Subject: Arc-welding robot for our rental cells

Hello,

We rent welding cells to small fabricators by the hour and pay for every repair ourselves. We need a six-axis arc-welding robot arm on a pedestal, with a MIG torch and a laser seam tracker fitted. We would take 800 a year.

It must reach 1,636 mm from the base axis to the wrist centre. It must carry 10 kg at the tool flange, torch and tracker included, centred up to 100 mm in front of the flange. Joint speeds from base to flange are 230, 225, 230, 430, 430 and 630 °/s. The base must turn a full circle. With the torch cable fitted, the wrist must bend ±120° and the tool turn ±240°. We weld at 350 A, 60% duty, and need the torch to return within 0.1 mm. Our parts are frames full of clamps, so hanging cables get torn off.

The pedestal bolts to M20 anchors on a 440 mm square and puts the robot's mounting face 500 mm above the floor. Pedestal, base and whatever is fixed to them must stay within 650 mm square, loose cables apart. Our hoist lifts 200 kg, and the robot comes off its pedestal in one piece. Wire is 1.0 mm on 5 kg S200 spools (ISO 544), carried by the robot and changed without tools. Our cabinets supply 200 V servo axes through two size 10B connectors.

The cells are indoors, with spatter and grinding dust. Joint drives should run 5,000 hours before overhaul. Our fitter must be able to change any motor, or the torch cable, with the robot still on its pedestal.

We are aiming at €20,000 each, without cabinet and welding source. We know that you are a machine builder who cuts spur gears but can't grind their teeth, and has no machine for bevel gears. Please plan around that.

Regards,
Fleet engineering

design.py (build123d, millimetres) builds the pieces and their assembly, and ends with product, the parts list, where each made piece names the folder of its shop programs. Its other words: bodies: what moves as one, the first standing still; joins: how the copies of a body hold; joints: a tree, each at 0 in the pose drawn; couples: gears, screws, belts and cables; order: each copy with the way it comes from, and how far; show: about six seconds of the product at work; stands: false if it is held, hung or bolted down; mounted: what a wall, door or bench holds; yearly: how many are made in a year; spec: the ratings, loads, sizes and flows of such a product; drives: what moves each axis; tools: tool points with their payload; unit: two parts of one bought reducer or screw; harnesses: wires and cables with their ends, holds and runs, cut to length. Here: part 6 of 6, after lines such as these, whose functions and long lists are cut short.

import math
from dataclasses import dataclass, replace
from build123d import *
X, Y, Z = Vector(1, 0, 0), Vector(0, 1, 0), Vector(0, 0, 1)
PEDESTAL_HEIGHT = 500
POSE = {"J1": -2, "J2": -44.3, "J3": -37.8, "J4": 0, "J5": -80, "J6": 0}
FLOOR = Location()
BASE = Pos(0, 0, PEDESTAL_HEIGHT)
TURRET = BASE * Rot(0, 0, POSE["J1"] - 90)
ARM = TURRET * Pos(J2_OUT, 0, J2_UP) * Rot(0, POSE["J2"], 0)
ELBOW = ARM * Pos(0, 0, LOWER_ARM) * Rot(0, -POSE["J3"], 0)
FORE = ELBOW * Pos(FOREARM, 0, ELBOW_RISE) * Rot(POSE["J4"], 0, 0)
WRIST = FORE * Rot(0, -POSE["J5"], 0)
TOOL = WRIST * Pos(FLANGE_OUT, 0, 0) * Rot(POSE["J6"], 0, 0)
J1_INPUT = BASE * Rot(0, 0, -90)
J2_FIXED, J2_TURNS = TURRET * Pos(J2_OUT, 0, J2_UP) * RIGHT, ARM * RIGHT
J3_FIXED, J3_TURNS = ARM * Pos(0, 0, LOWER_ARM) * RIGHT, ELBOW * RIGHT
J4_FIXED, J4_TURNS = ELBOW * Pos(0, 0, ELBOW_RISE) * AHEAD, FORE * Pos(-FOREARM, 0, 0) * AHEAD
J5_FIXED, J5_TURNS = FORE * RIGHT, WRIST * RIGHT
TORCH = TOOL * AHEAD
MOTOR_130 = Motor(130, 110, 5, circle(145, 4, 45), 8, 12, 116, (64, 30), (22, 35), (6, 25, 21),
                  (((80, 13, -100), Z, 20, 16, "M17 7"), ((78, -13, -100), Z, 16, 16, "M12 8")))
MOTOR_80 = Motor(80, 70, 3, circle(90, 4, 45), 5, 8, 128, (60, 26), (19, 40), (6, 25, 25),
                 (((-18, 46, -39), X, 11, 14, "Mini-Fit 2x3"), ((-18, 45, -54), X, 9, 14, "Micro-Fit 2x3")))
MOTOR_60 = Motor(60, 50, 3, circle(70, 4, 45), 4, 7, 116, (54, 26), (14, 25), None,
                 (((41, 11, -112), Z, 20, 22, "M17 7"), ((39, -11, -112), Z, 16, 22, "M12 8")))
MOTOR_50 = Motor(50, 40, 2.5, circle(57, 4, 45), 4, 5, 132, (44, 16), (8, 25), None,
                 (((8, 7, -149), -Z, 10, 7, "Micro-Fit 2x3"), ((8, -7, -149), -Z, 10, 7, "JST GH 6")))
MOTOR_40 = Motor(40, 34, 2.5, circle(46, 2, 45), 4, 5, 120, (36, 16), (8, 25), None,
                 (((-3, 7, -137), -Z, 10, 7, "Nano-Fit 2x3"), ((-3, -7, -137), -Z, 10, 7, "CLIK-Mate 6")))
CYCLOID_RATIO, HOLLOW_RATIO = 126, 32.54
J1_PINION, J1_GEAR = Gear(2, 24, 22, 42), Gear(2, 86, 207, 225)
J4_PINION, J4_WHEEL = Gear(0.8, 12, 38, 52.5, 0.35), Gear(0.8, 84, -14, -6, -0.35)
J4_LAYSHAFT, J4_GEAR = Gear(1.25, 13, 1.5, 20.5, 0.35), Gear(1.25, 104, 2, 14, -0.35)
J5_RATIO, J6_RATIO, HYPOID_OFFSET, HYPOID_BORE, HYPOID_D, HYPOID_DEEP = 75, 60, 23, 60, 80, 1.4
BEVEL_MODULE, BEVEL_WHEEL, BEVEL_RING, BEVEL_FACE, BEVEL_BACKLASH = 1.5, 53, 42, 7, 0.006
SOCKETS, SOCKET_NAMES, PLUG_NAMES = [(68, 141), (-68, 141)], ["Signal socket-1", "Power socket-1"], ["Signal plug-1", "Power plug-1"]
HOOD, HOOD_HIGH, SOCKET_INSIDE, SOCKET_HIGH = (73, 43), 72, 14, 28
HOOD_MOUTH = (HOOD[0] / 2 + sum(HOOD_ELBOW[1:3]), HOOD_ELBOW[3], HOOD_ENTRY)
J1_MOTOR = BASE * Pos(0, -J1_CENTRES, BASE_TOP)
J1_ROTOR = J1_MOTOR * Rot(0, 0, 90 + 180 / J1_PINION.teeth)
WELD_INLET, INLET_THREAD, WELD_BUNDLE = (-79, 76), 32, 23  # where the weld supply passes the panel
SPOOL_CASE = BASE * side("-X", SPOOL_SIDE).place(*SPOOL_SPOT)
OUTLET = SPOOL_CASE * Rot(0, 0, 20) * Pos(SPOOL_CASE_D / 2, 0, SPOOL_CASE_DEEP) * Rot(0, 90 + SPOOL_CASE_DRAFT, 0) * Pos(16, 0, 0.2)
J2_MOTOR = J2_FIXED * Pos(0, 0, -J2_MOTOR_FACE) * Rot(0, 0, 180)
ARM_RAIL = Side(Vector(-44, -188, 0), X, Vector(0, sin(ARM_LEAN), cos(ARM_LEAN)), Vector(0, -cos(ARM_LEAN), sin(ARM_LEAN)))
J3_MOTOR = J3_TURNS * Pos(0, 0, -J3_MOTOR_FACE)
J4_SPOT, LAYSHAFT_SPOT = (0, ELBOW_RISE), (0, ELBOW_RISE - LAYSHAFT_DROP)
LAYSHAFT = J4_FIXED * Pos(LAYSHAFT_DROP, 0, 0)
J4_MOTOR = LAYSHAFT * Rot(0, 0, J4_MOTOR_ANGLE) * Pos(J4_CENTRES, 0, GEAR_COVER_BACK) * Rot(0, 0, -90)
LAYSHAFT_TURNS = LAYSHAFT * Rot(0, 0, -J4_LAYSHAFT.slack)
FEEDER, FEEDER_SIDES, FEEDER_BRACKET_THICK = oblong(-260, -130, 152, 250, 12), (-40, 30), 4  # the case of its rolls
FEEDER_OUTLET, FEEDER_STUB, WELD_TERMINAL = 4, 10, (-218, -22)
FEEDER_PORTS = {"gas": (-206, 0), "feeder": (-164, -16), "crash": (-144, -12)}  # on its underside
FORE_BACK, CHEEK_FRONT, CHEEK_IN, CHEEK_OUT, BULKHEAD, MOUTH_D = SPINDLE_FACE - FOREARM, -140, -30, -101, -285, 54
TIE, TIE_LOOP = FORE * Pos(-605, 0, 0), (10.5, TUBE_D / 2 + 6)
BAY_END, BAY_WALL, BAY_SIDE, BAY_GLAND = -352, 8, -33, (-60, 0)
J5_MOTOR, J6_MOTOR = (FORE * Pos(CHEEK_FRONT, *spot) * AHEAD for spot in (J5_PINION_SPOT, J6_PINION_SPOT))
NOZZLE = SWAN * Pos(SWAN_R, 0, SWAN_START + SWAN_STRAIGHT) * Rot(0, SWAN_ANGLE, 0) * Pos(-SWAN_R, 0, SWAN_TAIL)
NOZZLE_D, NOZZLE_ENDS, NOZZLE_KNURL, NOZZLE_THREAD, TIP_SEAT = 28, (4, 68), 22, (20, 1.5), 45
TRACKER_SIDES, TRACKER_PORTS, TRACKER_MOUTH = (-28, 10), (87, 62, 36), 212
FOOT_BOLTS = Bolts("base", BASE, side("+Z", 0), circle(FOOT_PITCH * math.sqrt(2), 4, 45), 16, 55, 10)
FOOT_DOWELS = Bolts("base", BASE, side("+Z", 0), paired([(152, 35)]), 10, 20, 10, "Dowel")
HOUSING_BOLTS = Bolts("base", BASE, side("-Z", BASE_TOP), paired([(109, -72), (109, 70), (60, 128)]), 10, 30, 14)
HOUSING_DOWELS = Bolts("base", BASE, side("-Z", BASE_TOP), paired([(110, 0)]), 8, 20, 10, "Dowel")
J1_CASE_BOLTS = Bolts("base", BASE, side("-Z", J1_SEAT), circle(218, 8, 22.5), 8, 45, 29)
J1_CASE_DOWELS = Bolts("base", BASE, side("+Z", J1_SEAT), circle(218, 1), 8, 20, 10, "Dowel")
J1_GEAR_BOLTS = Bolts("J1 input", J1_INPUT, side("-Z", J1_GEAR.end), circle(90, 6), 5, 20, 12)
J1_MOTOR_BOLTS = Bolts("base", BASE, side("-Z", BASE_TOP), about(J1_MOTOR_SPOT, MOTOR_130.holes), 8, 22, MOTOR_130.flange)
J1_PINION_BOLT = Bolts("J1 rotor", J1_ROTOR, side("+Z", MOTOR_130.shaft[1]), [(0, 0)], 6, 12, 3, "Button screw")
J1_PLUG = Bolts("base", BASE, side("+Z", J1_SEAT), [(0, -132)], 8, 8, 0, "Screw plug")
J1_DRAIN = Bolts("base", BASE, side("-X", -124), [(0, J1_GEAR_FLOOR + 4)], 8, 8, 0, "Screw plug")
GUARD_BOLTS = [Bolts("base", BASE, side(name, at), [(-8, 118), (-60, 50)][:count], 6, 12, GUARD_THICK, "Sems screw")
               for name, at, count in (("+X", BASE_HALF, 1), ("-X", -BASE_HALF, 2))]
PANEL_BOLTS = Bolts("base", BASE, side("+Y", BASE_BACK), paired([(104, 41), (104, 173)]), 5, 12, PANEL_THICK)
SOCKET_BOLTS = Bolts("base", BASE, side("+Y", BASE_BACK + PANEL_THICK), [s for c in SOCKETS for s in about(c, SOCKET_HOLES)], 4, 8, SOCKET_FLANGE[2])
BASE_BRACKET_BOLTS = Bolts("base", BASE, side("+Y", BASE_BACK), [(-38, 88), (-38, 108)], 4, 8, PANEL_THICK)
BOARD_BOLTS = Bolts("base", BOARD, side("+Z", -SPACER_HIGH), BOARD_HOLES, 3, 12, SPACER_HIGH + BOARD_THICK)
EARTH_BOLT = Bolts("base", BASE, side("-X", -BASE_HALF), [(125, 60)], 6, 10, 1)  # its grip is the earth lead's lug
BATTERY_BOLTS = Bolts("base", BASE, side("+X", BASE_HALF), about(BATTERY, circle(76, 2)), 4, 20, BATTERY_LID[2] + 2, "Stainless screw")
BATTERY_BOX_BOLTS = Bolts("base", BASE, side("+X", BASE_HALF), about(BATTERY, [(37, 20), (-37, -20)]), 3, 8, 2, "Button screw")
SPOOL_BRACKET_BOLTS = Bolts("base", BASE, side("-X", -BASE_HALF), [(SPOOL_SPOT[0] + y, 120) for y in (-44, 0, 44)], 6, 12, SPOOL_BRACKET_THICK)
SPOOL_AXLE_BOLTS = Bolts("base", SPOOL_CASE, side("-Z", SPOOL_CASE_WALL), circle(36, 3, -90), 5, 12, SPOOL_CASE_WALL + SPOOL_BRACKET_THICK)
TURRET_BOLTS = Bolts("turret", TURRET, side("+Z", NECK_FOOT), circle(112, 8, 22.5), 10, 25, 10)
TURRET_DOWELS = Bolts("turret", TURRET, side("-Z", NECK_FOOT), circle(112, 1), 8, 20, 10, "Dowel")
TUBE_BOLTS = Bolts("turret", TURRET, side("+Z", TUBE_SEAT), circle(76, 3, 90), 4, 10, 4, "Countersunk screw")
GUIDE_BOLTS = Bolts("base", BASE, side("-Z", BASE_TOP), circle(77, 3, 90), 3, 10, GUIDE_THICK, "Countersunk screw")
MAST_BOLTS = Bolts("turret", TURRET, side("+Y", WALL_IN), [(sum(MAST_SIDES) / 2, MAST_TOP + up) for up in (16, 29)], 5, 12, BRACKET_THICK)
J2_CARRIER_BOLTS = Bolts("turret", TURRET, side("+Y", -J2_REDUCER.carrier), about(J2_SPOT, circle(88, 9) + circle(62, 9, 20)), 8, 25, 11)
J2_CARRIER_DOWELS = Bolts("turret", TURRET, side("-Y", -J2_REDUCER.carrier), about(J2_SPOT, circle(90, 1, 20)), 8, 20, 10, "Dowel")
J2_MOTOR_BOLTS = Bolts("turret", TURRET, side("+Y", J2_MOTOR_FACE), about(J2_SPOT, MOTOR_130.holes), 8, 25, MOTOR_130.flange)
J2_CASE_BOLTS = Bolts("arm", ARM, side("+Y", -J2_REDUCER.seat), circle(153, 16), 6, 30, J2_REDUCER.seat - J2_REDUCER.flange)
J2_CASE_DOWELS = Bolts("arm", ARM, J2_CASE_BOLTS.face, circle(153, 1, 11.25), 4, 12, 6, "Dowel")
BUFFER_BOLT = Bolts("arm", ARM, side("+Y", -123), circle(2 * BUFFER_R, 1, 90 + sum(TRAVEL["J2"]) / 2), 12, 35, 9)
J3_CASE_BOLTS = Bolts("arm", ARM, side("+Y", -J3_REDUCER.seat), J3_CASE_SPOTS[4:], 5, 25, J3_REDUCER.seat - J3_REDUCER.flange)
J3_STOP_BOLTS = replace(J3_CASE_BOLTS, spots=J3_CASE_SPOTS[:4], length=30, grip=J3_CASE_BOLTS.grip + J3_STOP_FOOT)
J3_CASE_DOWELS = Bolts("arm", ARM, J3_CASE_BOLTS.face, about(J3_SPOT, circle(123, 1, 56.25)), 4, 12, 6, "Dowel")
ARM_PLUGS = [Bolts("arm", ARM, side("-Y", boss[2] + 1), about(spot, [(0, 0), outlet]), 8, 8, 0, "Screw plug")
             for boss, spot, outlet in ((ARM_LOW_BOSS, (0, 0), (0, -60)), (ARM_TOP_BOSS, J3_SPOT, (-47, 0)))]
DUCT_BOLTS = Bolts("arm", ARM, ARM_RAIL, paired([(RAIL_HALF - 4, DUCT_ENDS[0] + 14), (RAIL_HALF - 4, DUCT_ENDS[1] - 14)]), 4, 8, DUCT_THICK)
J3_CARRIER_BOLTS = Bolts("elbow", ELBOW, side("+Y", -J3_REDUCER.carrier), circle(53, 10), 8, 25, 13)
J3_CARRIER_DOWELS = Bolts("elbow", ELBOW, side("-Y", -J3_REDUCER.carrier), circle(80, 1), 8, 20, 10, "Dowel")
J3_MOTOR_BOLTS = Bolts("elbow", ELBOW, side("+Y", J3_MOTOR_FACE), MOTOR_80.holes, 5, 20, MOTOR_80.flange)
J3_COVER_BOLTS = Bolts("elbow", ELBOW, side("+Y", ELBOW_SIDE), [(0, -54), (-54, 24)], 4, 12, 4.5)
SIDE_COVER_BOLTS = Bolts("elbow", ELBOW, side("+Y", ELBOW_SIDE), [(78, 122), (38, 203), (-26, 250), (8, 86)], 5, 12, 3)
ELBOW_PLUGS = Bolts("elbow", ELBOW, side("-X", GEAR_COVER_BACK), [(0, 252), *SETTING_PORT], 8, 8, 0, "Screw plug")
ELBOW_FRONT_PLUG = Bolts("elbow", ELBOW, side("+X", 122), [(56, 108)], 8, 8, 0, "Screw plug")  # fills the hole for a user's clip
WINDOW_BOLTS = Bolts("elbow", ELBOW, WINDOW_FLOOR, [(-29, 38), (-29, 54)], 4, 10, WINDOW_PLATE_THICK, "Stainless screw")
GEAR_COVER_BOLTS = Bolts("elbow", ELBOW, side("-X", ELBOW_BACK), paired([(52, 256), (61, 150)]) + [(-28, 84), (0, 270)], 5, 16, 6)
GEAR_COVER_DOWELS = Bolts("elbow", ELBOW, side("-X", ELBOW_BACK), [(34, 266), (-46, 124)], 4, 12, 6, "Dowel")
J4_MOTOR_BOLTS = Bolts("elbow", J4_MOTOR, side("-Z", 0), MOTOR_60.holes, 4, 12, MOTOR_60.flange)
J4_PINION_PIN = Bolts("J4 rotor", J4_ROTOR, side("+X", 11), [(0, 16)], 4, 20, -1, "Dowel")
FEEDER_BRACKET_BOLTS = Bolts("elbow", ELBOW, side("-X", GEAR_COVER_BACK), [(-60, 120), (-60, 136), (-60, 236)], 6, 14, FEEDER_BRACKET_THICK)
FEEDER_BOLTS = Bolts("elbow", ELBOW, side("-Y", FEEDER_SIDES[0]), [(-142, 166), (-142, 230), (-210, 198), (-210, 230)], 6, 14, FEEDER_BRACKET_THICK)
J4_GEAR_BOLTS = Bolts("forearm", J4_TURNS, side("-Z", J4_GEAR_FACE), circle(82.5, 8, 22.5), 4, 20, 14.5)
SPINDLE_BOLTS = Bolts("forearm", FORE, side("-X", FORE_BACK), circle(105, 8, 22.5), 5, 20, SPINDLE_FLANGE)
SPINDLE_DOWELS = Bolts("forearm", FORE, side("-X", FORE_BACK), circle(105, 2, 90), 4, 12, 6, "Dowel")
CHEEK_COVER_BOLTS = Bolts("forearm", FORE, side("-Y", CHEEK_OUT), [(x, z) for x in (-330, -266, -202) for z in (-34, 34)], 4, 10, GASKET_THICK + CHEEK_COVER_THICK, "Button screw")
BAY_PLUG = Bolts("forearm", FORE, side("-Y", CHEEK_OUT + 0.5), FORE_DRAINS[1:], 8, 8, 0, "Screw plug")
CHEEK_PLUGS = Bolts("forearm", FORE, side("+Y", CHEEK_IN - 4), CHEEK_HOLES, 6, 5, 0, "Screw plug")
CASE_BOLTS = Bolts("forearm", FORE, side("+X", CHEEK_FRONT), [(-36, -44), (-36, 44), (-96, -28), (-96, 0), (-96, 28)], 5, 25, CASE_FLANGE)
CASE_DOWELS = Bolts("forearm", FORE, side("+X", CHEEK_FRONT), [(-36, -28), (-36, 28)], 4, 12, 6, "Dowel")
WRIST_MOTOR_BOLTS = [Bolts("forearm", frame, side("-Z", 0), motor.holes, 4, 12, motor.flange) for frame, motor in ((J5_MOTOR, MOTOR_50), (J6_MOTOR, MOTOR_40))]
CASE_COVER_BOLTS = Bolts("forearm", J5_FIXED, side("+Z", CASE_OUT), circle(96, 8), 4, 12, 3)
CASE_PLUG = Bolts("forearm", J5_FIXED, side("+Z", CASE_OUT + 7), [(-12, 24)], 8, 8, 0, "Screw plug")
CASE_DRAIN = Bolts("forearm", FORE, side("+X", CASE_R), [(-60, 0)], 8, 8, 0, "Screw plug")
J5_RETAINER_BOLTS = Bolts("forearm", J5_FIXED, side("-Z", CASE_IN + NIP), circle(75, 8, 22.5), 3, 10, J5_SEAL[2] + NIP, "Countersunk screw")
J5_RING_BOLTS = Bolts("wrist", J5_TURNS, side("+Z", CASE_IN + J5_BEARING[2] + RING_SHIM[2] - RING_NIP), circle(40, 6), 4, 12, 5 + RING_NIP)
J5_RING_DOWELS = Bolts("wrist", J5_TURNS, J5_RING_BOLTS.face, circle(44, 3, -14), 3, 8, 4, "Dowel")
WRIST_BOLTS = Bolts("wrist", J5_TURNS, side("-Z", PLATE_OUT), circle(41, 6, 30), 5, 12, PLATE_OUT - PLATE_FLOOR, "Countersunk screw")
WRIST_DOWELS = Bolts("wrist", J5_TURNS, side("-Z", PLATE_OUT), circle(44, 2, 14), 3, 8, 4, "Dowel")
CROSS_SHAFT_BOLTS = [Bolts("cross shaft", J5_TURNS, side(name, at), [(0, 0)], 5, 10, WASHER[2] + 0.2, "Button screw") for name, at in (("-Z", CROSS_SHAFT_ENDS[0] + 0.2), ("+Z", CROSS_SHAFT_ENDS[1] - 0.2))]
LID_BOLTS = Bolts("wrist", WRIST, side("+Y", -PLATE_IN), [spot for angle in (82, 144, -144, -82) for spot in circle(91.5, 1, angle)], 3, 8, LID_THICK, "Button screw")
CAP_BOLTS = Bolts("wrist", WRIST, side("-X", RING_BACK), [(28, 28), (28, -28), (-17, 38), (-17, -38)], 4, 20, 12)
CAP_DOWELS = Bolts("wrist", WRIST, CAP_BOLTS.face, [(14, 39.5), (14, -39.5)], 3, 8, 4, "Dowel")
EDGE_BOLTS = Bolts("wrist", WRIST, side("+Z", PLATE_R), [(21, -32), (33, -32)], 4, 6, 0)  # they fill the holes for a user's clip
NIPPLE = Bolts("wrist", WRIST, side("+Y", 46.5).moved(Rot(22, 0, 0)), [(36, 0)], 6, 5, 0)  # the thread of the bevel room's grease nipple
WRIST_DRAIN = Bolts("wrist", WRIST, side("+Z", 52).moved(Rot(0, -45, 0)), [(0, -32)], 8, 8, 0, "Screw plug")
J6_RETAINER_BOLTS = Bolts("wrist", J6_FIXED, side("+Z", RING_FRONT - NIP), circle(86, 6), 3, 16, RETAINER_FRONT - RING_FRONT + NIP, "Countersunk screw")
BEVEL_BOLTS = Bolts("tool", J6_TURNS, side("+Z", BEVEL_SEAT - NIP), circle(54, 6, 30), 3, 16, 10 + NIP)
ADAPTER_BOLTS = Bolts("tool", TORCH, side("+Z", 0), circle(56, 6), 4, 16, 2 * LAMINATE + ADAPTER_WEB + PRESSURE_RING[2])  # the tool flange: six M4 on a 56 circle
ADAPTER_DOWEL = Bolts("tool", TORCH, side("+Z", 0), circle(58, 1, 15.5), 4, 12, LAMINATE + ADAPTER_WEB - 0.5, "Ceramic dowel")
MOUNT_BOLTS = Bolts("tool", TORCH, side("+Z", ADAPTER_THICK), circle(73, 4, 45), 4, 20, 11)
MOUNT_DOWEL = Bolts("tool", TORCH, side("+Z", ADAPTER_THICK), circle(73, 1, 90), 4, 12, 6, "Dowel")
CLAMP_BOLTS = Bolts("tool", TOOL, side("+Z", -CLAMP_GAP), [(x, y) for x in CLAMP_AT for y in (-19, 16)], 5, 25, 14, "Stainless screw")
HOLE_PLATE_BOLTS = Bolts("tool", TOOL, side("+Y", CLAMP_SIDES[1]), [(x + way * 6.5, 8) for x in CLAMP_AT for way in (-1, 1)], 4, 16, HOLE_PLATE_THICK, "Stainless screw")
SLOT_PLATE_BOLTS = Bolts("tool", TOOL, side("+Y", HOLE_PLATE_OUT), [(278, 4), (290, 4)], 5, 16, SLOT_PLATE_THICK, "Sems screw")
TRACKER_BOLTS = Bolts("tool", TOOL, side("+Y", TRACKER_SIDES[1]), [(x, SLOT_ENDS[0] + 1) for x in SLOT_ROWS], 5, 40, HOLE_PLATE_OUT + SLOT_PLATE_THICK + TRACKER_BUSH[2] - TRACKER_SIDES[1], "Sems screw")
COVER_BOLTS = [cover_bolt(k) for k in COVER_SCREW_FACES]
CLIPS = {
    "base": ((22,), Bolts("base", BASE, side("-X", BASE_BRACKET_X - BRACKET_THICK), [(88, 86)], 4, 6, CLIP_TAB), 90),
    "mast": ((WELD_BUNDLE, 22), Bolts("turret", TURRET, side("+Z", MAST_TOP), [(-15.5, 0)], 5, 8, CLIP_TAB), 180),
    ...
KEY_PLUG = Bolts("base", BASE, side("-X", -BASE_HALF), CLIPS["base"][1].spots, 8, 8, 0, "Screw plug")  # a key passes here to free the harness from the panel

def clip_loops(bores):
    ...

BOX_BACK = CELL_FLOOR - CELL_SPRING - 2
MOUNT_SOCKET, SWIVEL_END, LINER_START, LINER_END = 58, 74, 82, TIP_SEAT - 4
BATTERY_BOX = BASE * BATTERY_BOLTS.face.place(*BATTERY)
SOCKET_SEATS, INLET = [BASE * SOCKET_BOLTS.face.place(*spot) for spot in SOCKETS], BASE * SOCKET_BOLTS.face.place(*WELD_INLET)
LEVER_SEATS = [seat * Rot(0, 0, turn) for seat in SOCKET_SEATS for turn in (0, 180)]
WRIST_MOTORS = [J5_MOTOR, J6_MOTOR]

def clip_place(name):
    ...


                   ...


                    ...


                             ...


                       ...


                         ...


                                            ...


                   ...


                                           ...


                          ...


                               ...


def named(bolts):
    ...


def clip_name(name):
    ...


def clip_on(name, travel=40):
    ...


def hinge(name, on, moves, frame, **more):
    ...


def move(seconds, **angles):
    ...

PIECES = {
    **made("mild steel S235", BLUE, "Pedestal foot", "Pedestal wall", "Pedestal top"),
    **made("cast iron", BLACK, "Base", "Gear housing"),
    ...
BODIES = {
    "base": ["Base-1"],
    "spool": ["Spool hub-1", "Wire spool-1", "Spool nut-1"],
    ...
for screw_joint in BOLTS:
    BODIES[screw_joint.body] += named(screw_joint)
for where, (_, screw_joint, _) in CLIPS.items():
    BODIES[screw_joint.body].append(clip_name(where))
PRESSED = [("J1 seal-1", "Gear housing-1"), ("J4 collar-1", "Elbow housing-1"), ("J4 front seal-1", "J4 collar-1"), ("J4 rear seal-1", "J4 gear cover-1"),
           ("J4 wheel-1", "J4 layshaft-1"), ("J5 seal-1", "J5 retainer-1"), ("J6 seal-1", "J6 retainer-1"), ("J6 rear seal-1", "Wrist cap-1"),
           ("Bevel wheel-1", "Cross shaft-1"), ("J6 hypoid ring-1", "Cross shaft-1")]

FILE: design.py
DOWELS = {"Pedestal top-1": [FOOT_DOWELS], "Gear housing-1": [HOUSING_DOWELS, J1_CASE_DOWELS], "Turret-1": [TURRET_DOWELS, J2_CARRIER_DOWELS],
          "Lower arm-1": [J2_CASE_DOWELS, J3_CASE_DOWELS], "Elbow housing-1": [J3_CARRIER_DOWELS, GEAR_COVER_DOWELS], "J4 pinion-1": [J4_PINION_PIN],
          "Forearm-1": [SPINDLE_DOWELS, CASE_DOWELS], "J5 hub-1": [J5_RING_DOWELS, WRIST_DOWELS], "Wrist body-1": [CAP_DOWELS], "Torch adapter-1": [MOUNT_DOWEL]}
PRESSED += [(dowel, piece) for piece, joints in DOWELS.items() for dowels in joints for dowel in named(dowels)]
JOINS = [[*pair, "press"] for pair in PRESSED]
JOINS += [["Boot band-1", "Boot-1", "clamp"], ["Boot-1", "Collision mount-1", "clamp"], ["Cable tie-1", "Forearm-1", "tie"]]
JOINS += [[f"Locking lever-{k + 1}", names[k // 2], "snap"] for k in range(len(LEVER_SEATS)) for names in (SOCKET_NAMES, PLUG_NAMES)]
JOINS += [[f"Pedestal wall-{k}", other, "weld"] for k in (1, 2, 3, 4) for other in ("Pedestal foot-1", "Pedestal top-1", f"Pedestal wall-{k % 4 + 1}")]
JOINS += [[f"Coupling hub-{k}", shaft, "clamp"] for k, shaft in enumerate(("Rotor 300 W-1", "J5 hypoid pinion-1", "Rotor 200 W-1", "J6 hypoid pinion-1"), 1)]
JOINS += [[f"Clamp block-{k}", "Torch neck-1", "clamp"] for k in (1, 2)]
JOINS += [["Torch neck-1", fitting, "solder"] for fitting in ("Neck sleeve-1", "Neck head-1")] + [["Neck core-1", "Core head-1", "solder"]]  # silver, by flame
JOINS += [[link, "Battery lid-1", "glue"] for link in several("Cell link", 1, 2)] + [[*named(ADAPTER_DOWEL), "Tool flange-1", "glue"]]


def keyed_motor(name, frame, parts, key, o_ring, *more):
    return group(name, first(*parts), put(frame, X, 80, key), put(frame, Z, 50, o_ring), *more)


def wrist_drive(k, watts, *stack):
    """A hypoid pinion in its stack of bearings, and its motor, each with half of the coupling."""
    frame = WRIST_MOTORS[k - 1]
    return (group(f"J{k + 4} pinion", first(f"J{k + 4} hypoid pinion-1"), *(put(frame, -Z, 70, *names) for names in stack),
                  put(frame, -Z, 30, f"Pinion locknut-{k}"), put(frame, -Z, 30, f"Coupling hub-{2 * k}")),
            group(f"J{k + 4} motor", first(*servo(watts)), put(frame, Z, 30, f"Coupling hub-{2 * k - 1}"), put(frame, Z, 30, f"Coupling spider-{k}")))


def wrist_drive_in(k):
    names = f"Pinion shim-{k}", f"@J{k + 4} pinion", f"Pinion gland-{k}", f"@J{k + 4} motor"
    return *(put(FORE, -X, 140 * k, name) for name in names), fasten(WRIST_MOTOR_BOLTS[k - 1], 150)


# Gear rooms are filled with grease. Liquid gasket goes on the J4 gear cover and on the wrist's flange, hub and cap, and is not drawn
ORDER = [
    first("Pedestal foot-1"), *(put(FLOOR, Z, PEDESTAL_HEIGHT, wall) for wall in several("Pedestal wall", 1, 2, 3, 4)), put(FLOOR, Z, 30, "Pedestal top-1"), fasten(FOOT_DOWELS),
    # J1
    group("J1 reducer", first(*reducer_parts("J1", "output")), put(BASE, -Z, 50, "O-ring 200-1"), put(BASE, -Z, 30, "J1 centre gear-1"), fasten(J1_GEAR_BOLTS)),
    keyed_motor("J1 motor", J1_ROTOR, servo(2000), "Key 6x25-1", "O-ring 112-1", put(BASE, Z, 50, "J1 pinion-1"), put(BASE, Z, 10, "Pinion washer-1"), fasten(J1_PINION_BOLT)),
    group("base", first("Gear housing-1"), put(BASE, Z, 70, "J1 seal-1"), fasten(J1_CASE_DOWELS), put(BASE, Z, 60, "@J1 reducer"), fasten(J1_CASE_BOLTS, 50), fasten(J1_PLUG, 50), fasten(J1_DRAIN),
          put(BASE, -Z, 20, "Cable guide-1"), fasten(GUIDE_BOLTS), put(BASE, -Z, 60, "@J1 motor"), fasten(J1_MOTOR_BOLTS, 150), fasten(HOUSING_DOWELS), put(BASE, -Z, 170, "Base-1"), fasten(HOUSING_BOLTS, 180)),
    put(BASE, Z, 30, "@base"), fasten(FOOT_BOLTS),
    group("turret", first("Turret-1"), *map(fasten, DOWELS["Turret-1"]), put(TURRET, -Y, 40, clip_name("turret")), fasten(CLIPS["turret"][1], 40)),
    put(TURRET, Z, 10, "O-ring 90-1"), put(TURRET, Z, 30, "@turret"), fasten(TURRET_BOLTS),

    put(TURRET, Z, 20, "O-ring 60-1"), put(TURRET, Z, 370, "Cable tube-1"), fasten(TUBE_BOLTS),
    # J2 and J3
    group("J2 reducer", first(*reducer_parts("J2")), put(ARM, -Y, 40, "O-ring 138-1"), put(ARM, Y, 30, "O-ring 102-1")),
    group("J3 reducer", first(*reducer_parts("J3")), put(ARM, -Y, 40, "O-ring 110-1"), put(ARM, Y, 30, "O-ring 64-1")),
    group("lower arm", first("Lower arm-1"), *map(fasten, DOWELS["Lower arm-1"]), put(ARM, Y, 100, "@J2 reducer"), fasten(J2_CASE_BOLTS, 40), put(ARM, Y, 60, "@J3 reducer"), fasten(J3_CASE_BOLTS, 40),
          put(ARM, Y, 40, "J3 stop-1"), fasten(J3_STOP_BOLTS, 40), put(ARM, Y, 100, "J2 buffer-1"), fasten(BUFFER_BOLT, 90), *map(fasten, ARM_PLUGS)),
    put(ARM, -Y, 120, "@lower arm"), fasten(J2_CARRIER_BOLTS),
    keyed_motor("J2 motor", J2_MOTOR, servo(2000, 2), "Key 6x25-2", "O-ring 112-2"), put(TURRET, Y, 220, "@J2 motor"), fasten(J2_MOTOR_BOLTS, 150),
    put(TURRET, Z, 60, "Cable mast-1"), fasten(MAST_BOLTS, 90), *clip_on("mast", 60),
    group("elbow", first("Elbow housing-1"), fasten(J3_CARRIER_DOWELS)), put(ELBOW, Y, 60, "@elbow"), put(ELBOW, Y, 100, "Carrier ring-1"), fasten(J3_CARRIER_BOLTS, 100),
    {"put": [clip_name("elbow")], "path": [way(ELBOW, 2 * Y), way(ELBOW, 110, 0, -40)]}, fasten(CLIPS["elbow"][1], 100),
    keyed_motor("J3 motor", J3_MOTOR, servo(1000), "Key 6x25-3", "O-ring 72-1"), put(ELBOW, Y, 140, "@J3 motor"), fasten(J3_MOTOR_BOLTS, 160),
    # J4
    group("collar", first("J4 collar-1"), put(ELBOW, -X, 30, "J4 front seal-1")),
    group("forearm", first("Forearm-1"), fasten(SPINDLE_DOWELS), put(FORE, -X, 30, "J4 spindle-1"), fasten(SPINDLE_BOLTS, 200)),
    put(ELBOW, X, 40, *rings("J4 bearing")), put(ELBOW, X, 30, "@collar"), put(ELBOW, X, 220, "@forearm"), put(ELBOW, -X, 110, *rings("J4 bearing", 2)),
    group("J4 gear", first("J4 output gear-1"), put(ELBOW, X, 20, *several("Scissor spring", 1, 2, 3, 4)), put(ELBOW, X, 20, "Gear scissor-1")),
    put(ELBOW, -X, 110, *rings("Bearing 6000")), put(ELBOW, -X, 100, "J4 shim-1"), put(ELBOW, -X, 100, "@J4 gear"), fasten(J4_GEAR_BOLTS, 80),
    group("J4 wheel", first("J4 wheel-1"), put(ELBOW, X, 20, *several("Scissor spring", 5, 6)), put(ELBOW, X, 20, "Wheel scissor-1")),
    group("layshaft", first("J4 layshaft-1"), put(ELBOW, -X, 60, "Wheel washer-1"), put(LAYSHAFT_TURNS, X, 20, "Key 4x14-1"), put(ELBOW, -X, 60, "@J4 wheel")), put(ELBOW, -X, 100, "@layshaft"),
    group("gear cover", first("J4 gear cover-1"), put(ELBOW, X, 20, "J4 rear seal-1"), put(ELBOW, X, 20, *rings("Bearing 6900"))),
    fasten(GEAR_COVER_DOWELS), put(ELBOW, -X, 40, "@gear cover"), fasten(GEAR_COVER_BOLTS),
    group("J4 motor", first(*servo(400)), put(ELBOW, X, 50, "O-ring 52-1"), put(ELBOW, X, 40, "J4 pinion-1"), fasten(J4_PINION_PIN, 40)),
    put(ELBOW, -X, 80, "@J4 motor"), fasten(J4_MOTOR_BOLTS, 150), fasten(ELBOW_PLUGS), fasten(ELBOW_FRONT_PLUG),  # the setting pin is drawn before its port is plugged
    # J5 and J6
    *wrist_drive(1, 300, *(rings("Bearing 7200", k) for k in (1, 2, 3, 4))), *wrist_drive(2, 200, rings("Bearing 7200", 5), ["Pinion spacer-1"], rings("Bearing 7200", 6)),
    group("J5 retainer", first("J5 retainer-1"), put(FORE, Y, 10, "J5 seal-1")),
    group("J5 hub", first("J5 hub-1"), *map(fasten, DOWELS["J5 hub-1"]), put(FORE, Y, 20, *rings("Bearing 6902")), put(FORE, -Y, 40, "Cross shaft-1"), put(FORE, -Y, 40, *rings("Bearing 6902", 2))),
    group("flange", first("Tool flange-1"), put(TOOL, -X, 20, *rings("J6 bearing")), put(TOOL, -X, 20, "Bevel ring-1"), fasten(BEVEL_BOLTS)),
    group("J6 retainer", first("J6 retainer-1"), put(WRIST, X, 10, "J6 seal-1")), group("cap", first("Wrist cap-1"), put(WRIST, X, 20, "J6 rear seal-1")),
    group("wrist", first("Wrist gear case-1"), put(FORE, Y, 30, *rings("J5 bearing")), put(FORE, Y, 30, "@J5 retainer"), fasten(J5_RETAINER_BOLTS),
          put(FORE, Y, 60, "@J5 hub"), put(FORE, -Y, 60, "Ring shim-1"), put(FORE, -Y, 60, "Hub shim-1"), put(FORE, -Y, 60, "J5 hypoid ring-1"), fasten(J5_RING_BOLTS, 50), put(FORE, Y, 30, "Wrist body-1"), fasten(WRIST_BOLTS),
          *wrist_drive_in(1), *wrist_drive_in(2),
          put(FORE, Y, 100, "Cross shim-1"), put(FORE, Y, 100, "Bevel wheel-1"), put(FORE, Y, 100, "Shaft washer-1"), fasten(CROSS_SHAFT_BOLTS[0], 90),
          put(FORE, -Y, 50, "Cross shim-2"), put(FORE, -Y, 50, "J6 hypoid ring-1"), put(FORE, -Y, 30, "Shaft washer-2"), fasten(CROSS_SHAFT_BOLTS[1]),
          put(FORE, -Y, 30, *rings("Bearing 6805")), put(FORE, -Y, 30, "O-ring 84-1"), put(FORE, -Y, 30, "Wrist gear cover-1"), fasten(CASE_COVER_BOLTS), fasten(CASE_PLUG), fasten(CASE_DRAIN),
          fasten(CAP_DOWELS, 90), {"put": ["@cap"], "path": [way(WRIST, -5 * X), way(WRIST, 90 * Y)]}, fasten(CAP_BOLTS, 90), fasten(LID_BOLTS, 70), fasten(EDGE_BOLTS),
          put(WRIST, NIPPLE.face.n, 20, "Grease nipple-1"), fasten(WRIST_DRAIN),
          put(WRIST, X, 50, "@flange"), put(WRIST, X, 30, "@J6 retainer"), fasten(J6_RETAINER_BOLTS)),
    put(FORE, X, 230, "Bay gland-1"), fasten(BAY_PLUG), fasten(CHEEK_PLUGS), fasten(CASE_DOWELS), put(FORE, X, 160, "@wrist"), fasten(CASE_BOLTS),
    # feeder, harness and covers
    group("feeder", first("Feeder bracket-1"), *clip_on("feeder"), put(ELBOW, Y, 30, "Wire feeder-1"), fasten(FEEDER_BOLTS)), put(ELBOW, -X, 160, "@feeder"), fasten(FEEDER_BRACKET_BOLTS),
    group("panel", first("Connector panel-1"), put(BASE, Y, 30, *SOCKET_NAMES), fasten(SOCKET_BOLTS), put(BASE, -Y, 30, "Base bracket-1"), fasten(BASE_BRACKET_BOLTS),
          put(BASE, X, 20, *several("Board spacer", 1, 2, 3, 4)), put(BASE, X, 140, "Encoder board-1"), fasten(BOARD_BOLTS), *clip_on("base"),
          put(BASE, Y, 20, "Cable gland-1"), put(BASE, -Y, 20, "Gland nut-1")),
    put(BASE, Y, 190, "@panel"), fasten(PANEL_BOLTS), fasten(KEY_PLUG),
    put(BASE, X, 90, "Battery box-1", *several("Cell spring", 1, 2, 3, 4)), fasten(BATTERY_BOX_BOLTS, 40), *clip_on("arm low"), *clip_on("arm high"), *clip_on("forearm"),
    group("window plate", first("Window plate-1"), *clip_on("window")), put(ELBOW, X, 70, "@window plate"), fasten(WINDOW_BOLTS), {"put": ["Cable tie-1"], "in_place": "tied"},
    put(ARM, ARM_RAIL.n, 50, "Arm duct-1"), fasten(DUCT_BOLTS), put(FORE, -Y, 20, "Cheek gasket-1"), put(FORE, -Y, 20, "Cheek cover-1"), fasten(CHEEK_COVER_BOLTS),
    group("battery lid", first("Battery lid-1"), put(BASE, -X, 20, *several("Cell link", 1, 2))), fasten(EARTH_BOLT),
    put(BASE, X, 90, *several("Cell", 1, 2, 3, 4)), put(BASE, X, 50, "@battery lid"), fasten(BATTERY_BOLTS), put(BASE, -Y, 220, "Motor guard-1"), *map(fasten, GUARD_BOLTS),
    put(TURRET, Y, 190, "J2 motor cover-1"), *map(fasten, COVER_BOLTS), put(TURRET, Z, 30, "Lifting eye-1"), put(ELBOW, Y, 100, "J3 motor cover-1"), fasten(J3_COVER_BOLTS, 90),
    put(ELBOW, Y, 100, "Elbow side cover-1"), fasten(SIDE_COVER_BOLTS, 70),
    put(BASE, Y, 40, *PLUG_NAMES), *({"put": [f"Locking lever-{k}"], "path": [way(seat, 10 * X), way(BASE, 60 * Z), way(BASE, 150 * Y)]} for k, seat in enumerate(LEVER_SEATS, 1)),
    # wire spool
    put(BASE, -X, 40, "Spool bracket-1"), fasten(SPOOL_BRACKET_BOLTS),
    group("spool case", first("Spool case-1"), put(OUTLET, Z, 20, "Outlet nipple-1"), put(OUTLET, -Z, 20, "Outlet nut-1")),
    put(BASE, -X, 40, "@spool case"), put(BASE, -X, 60, "Spool axle-1", "Spool hub-1"), fasten(SPOOL_AXLE_BOLTS),
    *(put(BASE, -X, 90, name) for name in ("Wire spool-1", "Spool nut-1", "Spool lid-1", "Lid knob-1")),
    # torch and tracker
    fasten(ADAPTER_DOWEL), *(put(TOOL, X, 30, name) for name in ("Adapter cup-1", "Torch adapter-1", "Insulating ring-1", "Pressure ring-1")), fasten(ADAPTER_BOLTS),
    fasten(MOUNT_DOWEL), put(TOOL, X, 90, "Collision mount-1", "Torch swivel-1"), fasten(MOUNT_BOLTS, 80),
    put(TOOL, X, 140, "Boot-1"), put(TOOL, X, 140, "Boot band-1"),
    group("plug", first("Core plug-1"), {"put": several("Contact band", 1, 2), "in_place": "opened"}, put(TOOL, -X, 20, "Plug O-ring-1")),
    group("neck tube", first("Torch neck-1"), put(TOOL, -X, 40, "Neck sleeve-1"), put(NOZZLE, Z, 30, "Neck head-1")),
    # Core and tube are sawn straight and get their fittings. They are pushed into each other with the sleeving between, and only then bent, as one
    group("neck", first("Neck core-1"), put(NOZZLE, Z, 20, "Core head-1"), {"put": ["Core sleeve-1"], "along": "Neck core-1"}, {"put": ["@neck tube"], "along": "Core sleeve-1"},
          put(TOOL, -X, 80, "Union nut-1"), put(TOOL, -X, 40, "Neck collar-1"),
          put(NOZZLE, Z, 30, "Core bush-1"), put(TOOL, -X, 30, "Core bush-2"), put(NOZZLE, Z, 30, "Gas diffuser-1"),
          put(TOOL, -X, 40, "Spigot O-ring-1"), put(TOOL, -X, 30, "Core spring-1"), put(TOOL, -X, 30, "@plug"), put(TOOL, -X, 500, "Neck liner-1")),
    group("nozzle", first("Gas nozzle-1"), put(NOZZLE, -Z, 50, "Nozzle lining-1")),
    put(TOOL, X, 90, "@neck"), put(NOZZLE, Z, 20, "Contact tip-1"), put(NOZZLE, Z, 70, "@nozzle"),
    put(TOOL, Z, 40, *several("Clamp block", 1, 2)), put(TOOL, -Z, 40, *several("Clamp cap", 1, 2)), fasten(CLAMP_BOLTS),
    put(TOOL, Y, 30, "Hole plate-1"), fasten(HOLE_PLATE_BOLTS), put(TOOL, Y, 30, "Slotted plate-1"), fasten(SLOT_PLATE_BOLTS),
    put(TOOL, -Y, 70, "Tracker post-1"), put(TOOL, -Y, 70, "Tracker insulator-1"), put(TOOL, Y, 40, *several("Tracker bush", 1, 2)), put(TOOL, -Y, 70, "Seam tracker-1"), fasten(TRACKER_BOLTS),
]

# ================================================================ wiring
# The controller's cabinet is left out. It holds the six-axis amplifier, the brake supply and the two-channel stop circuit, which
# opens the amplifier's contactors and drops the brakes. Rails, all through the two sockets at the back of the base:
#   200 V three-phase, one amplifier axis a motor: J1 and J2 8 A (20 peak), J3 4.5 A (14), J4 2.6 A (8), J5 2 A (6), J6 1.5 A (4.5), each in the motor's power lead
#   24 V from the brake outputs, 0.3 to 0.8 A a brake, on two wires of the same lead; its sixth wire earths the motor
#   5 V 0.6 A from the amplifier to the encoder board, fused there; one cable of screened pairs an encoder, its screen earthed at the board
#   6 V from the four cells to the same board, fused there, for the encoders' counts while the controller is off; the controller reads their voltage, and warns
#   24 V 0.5 A from the I/O unit for the seam tracker, and its Ethernet line, whose screen runs from the plug's shell to the socket's earth contact
#   two loops of the stop circuit through the torch's collision switches
#   24 V from the welding source for the feeder: 3 A for its motor, and a steady supply with its own return for tacho and gas valve
# The welding source is left out too, as is its work lead. Weld current (350 A at 60% duty), gas and the feeder's
# wires come in a sleeve of their own, which enters the base by a gland and is clamped beside the robot's harness. From the feeder they go on
# through the hose package, the mount's socket and the neck's core to diffuser and tip. The base has an earth lead of its own.
# The welding wire comes from its spool in a PTFE conduit, which joins that sleeve at the gland.
# In the sleeve the weld current has five silicone wires of 16 mm2: 70 A each with the arc on, of the 80 that they bear there, and 16 W/m over the cycle.
MOTORS = {1: (MOTOR_130, J1_MOTOR, "Motor 2000 W-1", 1.5, 8), 2: (MOTOR_130, J2_MOTOR, "Motor 2000 W-2", 2.5, 8), 3: (MOTOR_80, J3_MOTOR, "Motor 1000 W-1", 1, 4.5),
          4: (MOTOR_60, J4_MOTOR, "Motor 400 W-1", 0.5, 2.6), 5: (MOTOR_50, J5_MOTOR, "Encoder 300 W-1", 0.34, 2), 6: (MOTOR_40, J6_MOTOR, "Encoder 200 W-1", 0.34, 1.5)}
WELD_AMPS, WELD_WIRES, TORCH_WIRES = 350, 5, 60
CRASH_NETS = ["CRASH_A1", "CRASH_A2", "CRASH_B1", "CRASH_B2"]
COLOURS = ["white", "brown", "green", "yellow", "grey", "pink", "blue", "red"]
SIGNAL, POWER = 1, 2


def end(on, by, frame, spot, out, **more):
    return {"on": on, "by": by, "at": at(frame, spot), "out": way(frame, out), **more}


def outside(frame, spot, out, body):
    return {"by": "open", "at": at(frame, spot), "out": way(frame, out), "body": body}


def spot_on(frame, spot, along, **more):
    return {"at": at(frame, spot), "along": way(frame, along), **more}


def held(name, weld=False):
    bores = CLIPS[name][0]
    x, z = next(loop for loop, d in zip(clip_loops(bores), bores) if (d == WELD_BUNDLE) == weld)
    return spot_on(clip_place(name), (x, 0, z), Y, by=clip_name(name))


def feeder_port(by, spot, **more):
    return end("Wire feeder-1", by, ELBOW, (*spot, FEEDER[0][1] - FEEDER_STUB), -Z, **more)


def motor_ends(*axes):
    return {f"{role} {k}": end(MOTORS[k][2], plug, MOTORS[k][1], mouth, out, keyed="by its housing" if k > 4 else "by the length of its branch") for k in axes
            for role, (mouth, out, _, _, plug) in zip(("motor", "encoder"), MOTORS[k][0].sockets)}


def contacts(socket, start, stop):
    """Those contacts at the back of a base socket."""
    face = SOCKET_BOLTS.face.raised(-SOCKET_INSIDE)
    pins = {str(k + 1): face.at(*SOCKETS[socket - 1]) + Vector(7 * (k // 6 - 3), 0, 4.5 * (k % 6 - 2.5)) for k in range(start - 1, stop)}
    return end(SOCKET_NAMES[socket - 1], "spring", BASE, sum(pins.values(), Vector()) / len(pins), -Y, pins={pin: at(BASE, p) for pin, p in pins.items()})


def cable(kind, d, start, stop, first_pin, cores):
    return {"kind": kind, "d": d, "from": start, "to": stop, "cores": [[net, str(first_pin + k), str(k + 1), colour, amps] for k, (net, colour, amps) in enumerate(cores)]}


def power_cores(k):
    amps = MOTORS[k][4]
    return [(f"U{k}", "brown", amps), (f"V{k}", "black", amps), (f"W{k}", "grey", amps), ("PE", "green-yellow", 0), (f"BRAKE{k}+", "red", 0.8), (f"BRAKE{k}-", "blue", 0.8)]


def power_wires(k):
    """Single wires, which bear more twist than a cable does."""
    return [[net, f"power.{6 * k - 6 + pin}", f"motor {k}.{pin}", f"{0.25 if 'BRAKE' in net else MOTORS[k][3]} mm2 {colour} flex", amps]
            for pin, (net, colour, amps) in enumerate(power_cores(k), 1)]


def encoder_nets(k):
    return ["+5V_ENC", "GND", "VBACKUP", "SCREEN", f"DATA{k}_P", f"DATA{k}_N"]


def encoder_cable(k):
    return cable("3x2x0.14 screened robot cable", 4.5, "board", f"encoder {k}", max(6 * k - 11, 1), zip(encoder_nets(k), COLOURS, [0.1] * 6))


LINK_NETS = ["+5V", "+5V", "GND", "GND"] + [net for k in MOTORS for net in encoder_nets(k)[4:]] + ["BAT_SENSE", "SCREEN"]
FEEDER_NETS = ["FEED+", "FEED+", "FEED-", "FEED-", "+24V_FEEDER", "0V_FEEDER", "TACHO", "GAS VALVE"]
TRACKER_MIDDLE, FEEDER_BACK = sum(TRACKER_SIDES) / 2, FEEDER[0][0] - FEEDER_STUB

HARNESSES = [
    {"name": "Arm", "after": named(FEEDER_BRACKET_BOLTS)[0],
     "ends": {"power": contacts(POWER, 7, 36), "signal": contacts(SIGNAL, 29, 40), "board": {"board": "Encoder board-1", "ref": "J3"},
              **motor_ends(2, 3, 4, 5, 6),
              "crash": feeder_port("M12 4", FEEDER_PORTS["crash"]),
              **{name: end("Seam tracker-1", "M12 4", TOOL, (TRACKER_MOUTH, TRACKER_MIDDLE, z), -X, keyed=code, after=named(TRACKER_BOLTS)[0])
                 for name, z, code in zip(("tracker supply", "tracker data"), TRACKER_PORTS, ("A-coded", "D-coded"))}},
     "holds": {**{f"{name} clip": held(name) for name in CLIPS}, "forearm tie": spot_on(TIE, Z * TIE_LOOP[1], X, by="Cable tie-1"),
               "bay gland": spot_on(FORE, (BAY_END + 6, *BAY_GLAND), X, by="Bay gland-1"), "elbow fork": spot_on(ELBOW, (-60, 18, 57), -X), "torch fork": spot_on(TOOL, (112, 8, 52), (1, -0.6, 0.2))},
     "runs": [["power", 125, at(BASE, -45, 118, 85), "base clip"], ["signal", 200, at(BASE, 60, 118, 85), at(BASE, 10, 128, 60), "base clip"], ["board", 180, at(BASE, 45, 115, 70), at(BASE, 0, 122, 55), "base clip"],
              {"via": ["base clip", 630, at(BASE, -28, 30, 50), at(TURRET, -12, 0, 130), at(TURRET, -12, 0, 300), at(TURRET, -48, 48, 455), "mast clip",
                       240, at(TURRET, -52, -48, 460), at(TURRET, -28, -40, 385), "turret clip",
                       505, at(TURRET, 0, -280, 380), at(TURRET, 45, -250, 455), "arm low clip", 236, "arm high clip"], "cover": "sleeve"},
              {"via": ["arm high clip", 500, at(ARM, 54, -178, 712), at(ELBOW, 128, -116, 66), "elbow clip"], "cover": "spiral"}, {"via": ["elbow clip", 140, "elbow fork"], "cover": "sleeve"},
              {"via": ["mast clip", 150, at(TURRET, -35, -52, 470), "motor 2"], "cover": "braid"}, ["mast clip", 120, at(TURRET, -32, -40, 482), "encoder 2"],
              ["elbow clip", 95, "motor 3"], ["elbow clip", 105, "encoder 3"],
              {"via": ["elbow fork", 60, "motor 4"], "cover": "sleeve"}, ["elbow fork", 72, "encoder 4"], ["elbow fork", 115, "crash"],
              {"via": ["elbow fork", 105, "feeder clip", 745, at(ELBOW, -50, -18, 177), at(ELBOW, 160, -24, 190), at(FORE, -420, -34, 0), "bay gland"], "cover": "sleeve"},
              *(["bay gland", long, name] for name, long in zip(motor_ends(5, 6), (55, 60, 70, 73))),
              ["elbow clip", 110, at(ELBOW, 46, 12, 66), at(ELBOW, 43, 32, 48), at(ELBOW, 52, 30, 24), "window clip",
               610, at(ELBOW, 150, 10, 30), at(ELBOW, 280, -60, 70), at(FORE, -640, -90, -20), at(FORE, -670, -30, 66), "forearm tie", 328, "forearm clip"],
              {"via": ["forearm clip", 640, at(FORE, -160, -60, 88), at(FORE, -50, -10, 104), at(FORE, -10, 48, 56), at(TOOL, 30, 62, 10), "torch fork"], "cover": "white ties"},
              ["torch fork", 77, "tracker supply"], ["torch fork", 68, "tracker data"]],
     "wires": [wire for k in (2, 3, 4, 5, 6) for wire in power_wires(k)],
     "cables": [*map(encoder_cable, (2, 3, 4, 5, 6)),
                cable("4x0.14 robot cable", 4, "signal", "crash", 29, zip(CRASH_NETS, COLOURS, [0.1] * 4)),
                cable("4x0.25 robot cable", 5, "signal", "tracker supply", 33, zip(["+24V", "LASER_ON_A", "0V", "LASER_ON_B"], COLOURS, [0.5] * 4)),
                cable("2x2x0.14 screened robot cable", 5, "signal", "tracker data", 37, zip(["TX+", "RX+", "TX-", "RX-"], COLOURS, [0.05] * 4))]},
    {"name": "J1 power", "after": "@panel", "ends": {"power": contacts(POWER, 1, 6), "motor 1": motor_ends(1)["motor 1"]},
     "runs": [{"via": ["power", 370, at(BASE, -50, 60, 162), at(BASE, 30, 50, 165), at(BASE, 75, -30, 165), "motor 1"], "cover": "braid"}], "wires": power_wires(1)},
    {"name": "J1 encoder", "after": "@panel", "ends": {"board": {"board": "Encoder board-1", "ref": "J2"}, "encoder 1": motor_ends(1)["encoder 1"]},
     "runs": [["board", 250, at(BASE, 70, -30, 158), "encoder 1"]], "cables": [encoder_cable(1)]},
    {"name": "Board link", "after": named(BOARD_BOLTS)[0], "ends": {"signal": contacts(SIGNAL, 1, len(LINK_NETS)), "board": {"board": "Encoder board-1", "ref": "J1"}},
     "runs": [{"via": ["signal", 75, "board"], "cover": "twisted"}],
     "wires": [[net, f"signal.{k}", f"board.{k}", f"AWG24 {COLOURS[k % 8]}", 0.3] for k, net in enumerate(LINK_NETS, 1)]},
    # The battery's lead is long enough to be plugged with the box, or the panel, outside the base
    {"name": "Battery", "after": "Battery box-1", "ends": {"box": end("Battery box-1", "lead", BATTERY_BOX, (0, 0, BOX_BACK), -Z), "board": {"board": "Encoder board-1", "ref": "J4"}},
     "runs": [["box", 250, at(BASE, 70, 75, 50), at(BASE, 35, 65, 45), "board"]], "wires": [["BAT+", "box.1", "board.1", "AWG24 red", 0.01], ["GND", "box.2", "board.2", "AWG24 black", 0.01]]},
    # The torch's hose package: fine-stranded weld leads, the wire's liner, the gas hose and the wires of the collision switches. None is thicker
    # than 4 mm, so that each bears the bend over J5. The mount's socket doesn't turn with J6, so only J4 twists them.
    # A corrugated conduit is too stiff for that bend, so they lie in a black spiral guard
    # Its ends are central torch connectors that lie sunk in feeder and socket; only their moulded sleeves are drawn
    {"name": "Torch", "after": named(MOUNT_BOLTS)[0],
     "ends": {name: end(on, "mould", frame, spot, out) for name, on, frame, spot, out in (
         ("feeder", "Wire feeder-1", ELBOW, (FEEDER[1][0] + FEEDER_OUTLET, *J4_SPOT), X), ("mount", "Torch swivel-1", TORCH, (0, 0, MOUNT_SOCKET), -Z))},
     "runs": [{"via": ["feeder", 1200, at(FORE, -700, 0, 0), at(FORE, BULKHEAD, 0, 0), at(FORE, -80, 0, 58), at(WRIST, 30, 0, 0), "mount"], "cover": "spiral"}],
     "wires": [*(["WELD+", f"feeder.{k}", f"mount.{k}", "1.5 mm2 black silicone", round(WELD_AMPS / TORCH_WIRES, 1)] for k in range(1, TORCH_WIRES + 1)),
               *([net, f"feeder.{k}", f"mount.{k}", f"0.14 mm2 {colour} silicone", 0.1] for k, (net, colour) in enumerate(zip(CRASH_NETS, COLOURS), TORCH_WIRES + 1))],
     "cables": [{"kind": kind, "d": 4, "from": "feeder", "to": "mount"} for kind in ("steel spiral liner hose 4x2", "PU hose 4x3")]},
    {"name": "Earth", "ends": {"base": end(named(EARTH_BOLT)[0], "ring M6", BASE, EARTH_BOLT.face.at(*EARTH_BOLT.spots[0]), Y, row=way(BASE, -X)), "cabinet": outside(FLOOR, (-150, 480, 3), -Y, "base")},
     "runs": [["base", 720, at(BASE, -138, 230, 10), at(BASE, -145, 290, -280), "cabinet"]], "wires": [["PE", "base.1", "cabinet.1", "6 mm2 green-yellow"]]},

    {"name": "Weld supply", "after": named(CLIPS["arm high"][1])[0],
     "ends": {"source": outside(FLOOR, (-120, 560, 10), (-1, -2, 0), "base"), "terminal": feeder_port("screw", WELD_TERMINAL, row=way(ELBOW, X), pitch=10, amps=76, mm2=16),
              "gas": feeder_port("fitting", FEEDER_PORTS["gas"]), "feeder": feeder_port("M12 8", FEEDER_PORTS["feeder"]),
              "spool": end("Outlet nipple-1", "fitting", OUTLET, (0, 0, FEEDER_STUB), Z, after="Lid knob-1"), "wire": end("Wire feeder-1", "fitting", ELBOW, (FEEDER_BACK, *J4_SPOT), -X)},
     "holds": {"gland": spot_on(INLET, (0, 0, 10), Z, by="Cable gland-1"), **{f"{name} clip": held(name, weld=True) for name in CLIPS if WELD_BUNDLE in CLIPS[name][0]},
               "fork": spot_on(ELBOW, (-90, -6, 55), -X)},
     "runs": [{"via": ["source", 780, at(BASE, -85, 340, -250), at(BASE, -80, 275, 20), "gland", 700, at(BASE, -70, 40, 50), at(BASE, -35, -5, 60), at(TURRET, 12, 0, 130), at(TURRET, 12, 0, 300), at(TURRET, -30, 48, 455), "mast clip",
                       240, at(TURRET, -28, -48, 460), at(TURRET, -4, -40, 385), "turret clip",
                       505, at(TURRET, 30, -280, 380), at(TURRET, 70, -250, 470), "arm low clip", 236, "arm high clip"], "cover": "sleeve"},
              {"via": ["arm high clip", 520, at(ARM, 60, -195, 690), at(ELBOW, 125, -130, 40), "elbow clip"], "cover": "spiral"}, {"via": ["elbow clip", 170, "fork"], "cover": "sleeve"},
              ["fork", 180, "terminal"], ["fork", 165, "gas"], {"via": ["fork", 105, "feeder"], "cover": "sleeve"},
              ["spool", 330, at(BASE, -160, 320, 85), "gland"], ["fork", 470, at(ELBOW, -260, -90, 85), at(ELBOW, -365, -50, 150), "wire"]],
     "wires": [*(["WELD+", f"source.{k}", f"terminal.{k}", "16 mm2 black silicone", WELD_AMPS / WELD_WIRES] for k in range(1, WELD_WIRES + 1)),
               *([net, f"source.{k + WELD_WIRES}", f"feeder.{k}", f"0.25 mm2 {COLOURS[k - 1]} silicone", 1.5 if k < 5 else 0.3] for k, net in enumerate(FEEDER_NETS, 1))],
     "cables": [{"kind": "black PTFE hose 6x4", "d": 6, "from": "source", "to": "gas"}, {"kind": "black PTFE hose 4x2", "d": 4, "from": "spool", "to": "wire"}]},
    *({"name": name, "ends": {"robot": end(SOCKET_NAMES[k - 1], "heavy-duty", SOCKET_SEATS[k - 1], HOOD_MOUTH, Y, drawn=PLUG_NAMES[k - 1], keyed="coding pins"),
                              "cabinet": outside(FLOOR, (SOCKETS[k - 1][0] + 230, 620, d / 2), (-1, -2, 0), "base")},
       "runs": [["robot", 820, at(BASE, SOCKETS[k - 1][0] + 80, 275, -20), at(BASE, SOCKETS[k - 1][0] + 120, 380, -300), "cabinet"]], "cables": [{"kind": kind, "d": d, "from": "robot", "to": "cabinet"}]}
      for name, k, kind, d in (("Signal cable", SIGNAL, "21x2x0.25 pair-screened cable", 15), ("Power cable", POWER, "36x1.0 cable", 20))),
]

product = {
    "name": "Six-axis hollow-wrist arc-welding robot",
    "yearly": 800,
    "pieces": PIECES,
    "bodies": BODIES,
    "joins": JOINS,
    "joints": [
        hinge("J1", "base", "turret", TURRET),
        # The arm goes right down with the elbow open and beside the base; straight over the motor guard the controller stops J2 at 145 degrees
        hinge("J2", "turret", "arm", J2_FIXED, after={"J1": 90 - POSE["J1"], "J3": 160}),
        hinge("J3", "arm", "elbow", J3_FIXED, after={"J2": -POSE["J2"], "J5": -POSE["J5"]}),
        hinge("J4", "elbow", "forearm", J4_FIXED), hinge("J5", "forearm", "wrist", J5_FIXED), hinge("J6", "wrist", "tool", TORCH),
        hinge("J1 input", "base", "J1 input", J1_INPUT), hinge("J1 rotor", "base", "J1 rotor", J1_MOTOR),
        hinge("J2 rotor", "turret", "J2 rotor", J2_MOTOR), hinge("J3 rotor", "elbow", "J3 rotor", J3_MOTOR),
        hinge("layshaft", "elbow", "layshaft", LAYSHAFT), hinge("J4 rotor", "elbow", "J4 rotor", J4_MOTOR),
        hinge("J5 rotor", "forearm", "J5 rotor", J5_MOTOR), hinge("J6 rotor", "forearm", "J6 rotor", J6_MOTOR), hinge("cross shaft", "wrist", "cross shaft", J5_TURNS),
        hinge("spool", "base", "spool", SPOOL_CASE, holds_by=["Spool axle-1", "Spool hub-1"]),
    ],
    "couples": [
        {"follows": "J1 input", "drive": "J1", "ratio": HOLLOW_RATIO, "between": ["J1 reducer input-1", "J1 reducer output-1"], "unit": True},
        {"follows": "J1 rotor", "drive": "J1 input", "ratio": -J1_GEAR.teeth / J1_PINION.teeth, "between": ["J1 pinion-1", "J1 centre gear-1"]},
        {"follows": "J2 rotor", "drive": "J2", "ratio": CYCLOID_RATIO, "between": ["J2 reducer input-1", "J2 reducer case-1"], "unit": True},
        {"follows": "J3 rotor", "drive": "J3", "ratio": CYCLOID_RATIO, "between": ["J3 reducer input-1", "J3 reducer carrier-1"], "unit": True},
        {"follows": "layshaft", "drive": "J4", "ratio": -J4_GEAR.teeth / J4_LAYSHAFT.teeth, "between": ["J4 layshaft-1", "J4 output gear-1"]},
        {"follows": "J4 rotor", "drive": "layshaft", "ratio": -J4_WHEEL.teeth / J4_PINION.teeth, "between": ["J4 pinion-1", "J4 wheel-1"]},
        {"follows": "J5 rotor", "drive": "J5", "ratio": -J5_RATIO, "between": ["J5 hypoid pinion-1", "J5 hypoid ring-1"], "unit": True},
        {"follows": "cross shaft", "drive": "J6", "ratio": -BEVEL_RING / BEVEL_WHEEL, "between": ["Bevel wheel-1", "Bevel ring-1"]},
        {"follows": "J6 rotor", "drive": "cross shaft", "ratio": J6_RATIO, "between": ["J6 hypoid pinion-1", "J6 hypoid ring-1"], "unit": True},
    ],
    # J1 to J3 are rated as their reducers are, for 6000 hours. Stretched level with the torch and a further 10 kg, J2 holds 595 N m
    # of its reducer's 600; its motor gives 6.4 x 126 x 0.8 = 645 without end.
    # The hypoid sets slide like worms: at a friction of 0.05 they pass 61% (J5) and 65% (J6), and their bearings take 0.05 and 0.03 N m.
    # J5's motor so gives 0.95 x 75 x 0.61 = 43 N m for its own 22 and the 15 x 53 / 42 = 19 with which J6 leans on it; J6's gives 0.57 x 60 x 0.65 = 22 for those 19.
    # The speeds are those of one axis alone; the controller keeps each wrist motor under 6000 rpm.
    "drives": [
        {"joint": "J1", "by": servo(2000)[::2], "rated": 490, "peak": 1225, "speed": 230, "brake": True},
        {"joint": "J2", "by": servo(2000, 2)[::2], "rated": 600, "peak": 1200, "speed": 225, "brake": True},
        {"joint": "J3", "by": servo(1000)[::2], "rated": 245, "peak": 612, "speed": 230, "brake": True},
        {"joint": "J4", "by": servo(400)[::2], "rated": 50, "peak": 120, "speed": 430, "brake": True},
        {"joint": "J5", "by": servo(300)[::2], "rated": 22, "peak": 60, "speed": 430, "brake": True},
        {"joint": "J6", "by": servo(200)[::2], "rated": 15, "peak": 30, "speed": 630, "brake": True, "with": "J5"},
    ],
    "tools": [{"on": "Tool flange-1", "at": at(TOOL, 0, 0, 0), "payload_kg": 10}],
    "harnesses": HARNESSES,
    "order": ORDER,
    "show": [
        move(1.5, J1=-45, J2=25, J3=-5, J4=-40, J5=-60, J6=-135),
        {**move(1.5, J1=0, J2=0, J3=-35, J4=0, J5=-55, J6=0), "steady": True},
        {**move(1.5, J1=45, J2=25, J3=-5, J4=40, J5=-60, J6=140), "steady": True},
        move(1.5, **POSE),
    ],
    "stands": False,
    "mounted": ["Pedestal foot-1"],
    "spec": {"grams": 247000,  # estimates: 150 kg for the arm, 80 for the pedestal, 9 for torch, tracker and feeder, 8 for the full spool in its case
             # From the neck's core on; before it the gas runs in hoses, and its valve is inside the feeder
             "flows": [{"of": "shielding gas", "bar": 0.1, "in": at(NOZZLE, 3.2, 0, -15), "out": at(NOZZLE, 6, 0, NOZZLE_ENDS[1] - 2), "bore": 2}]},
}
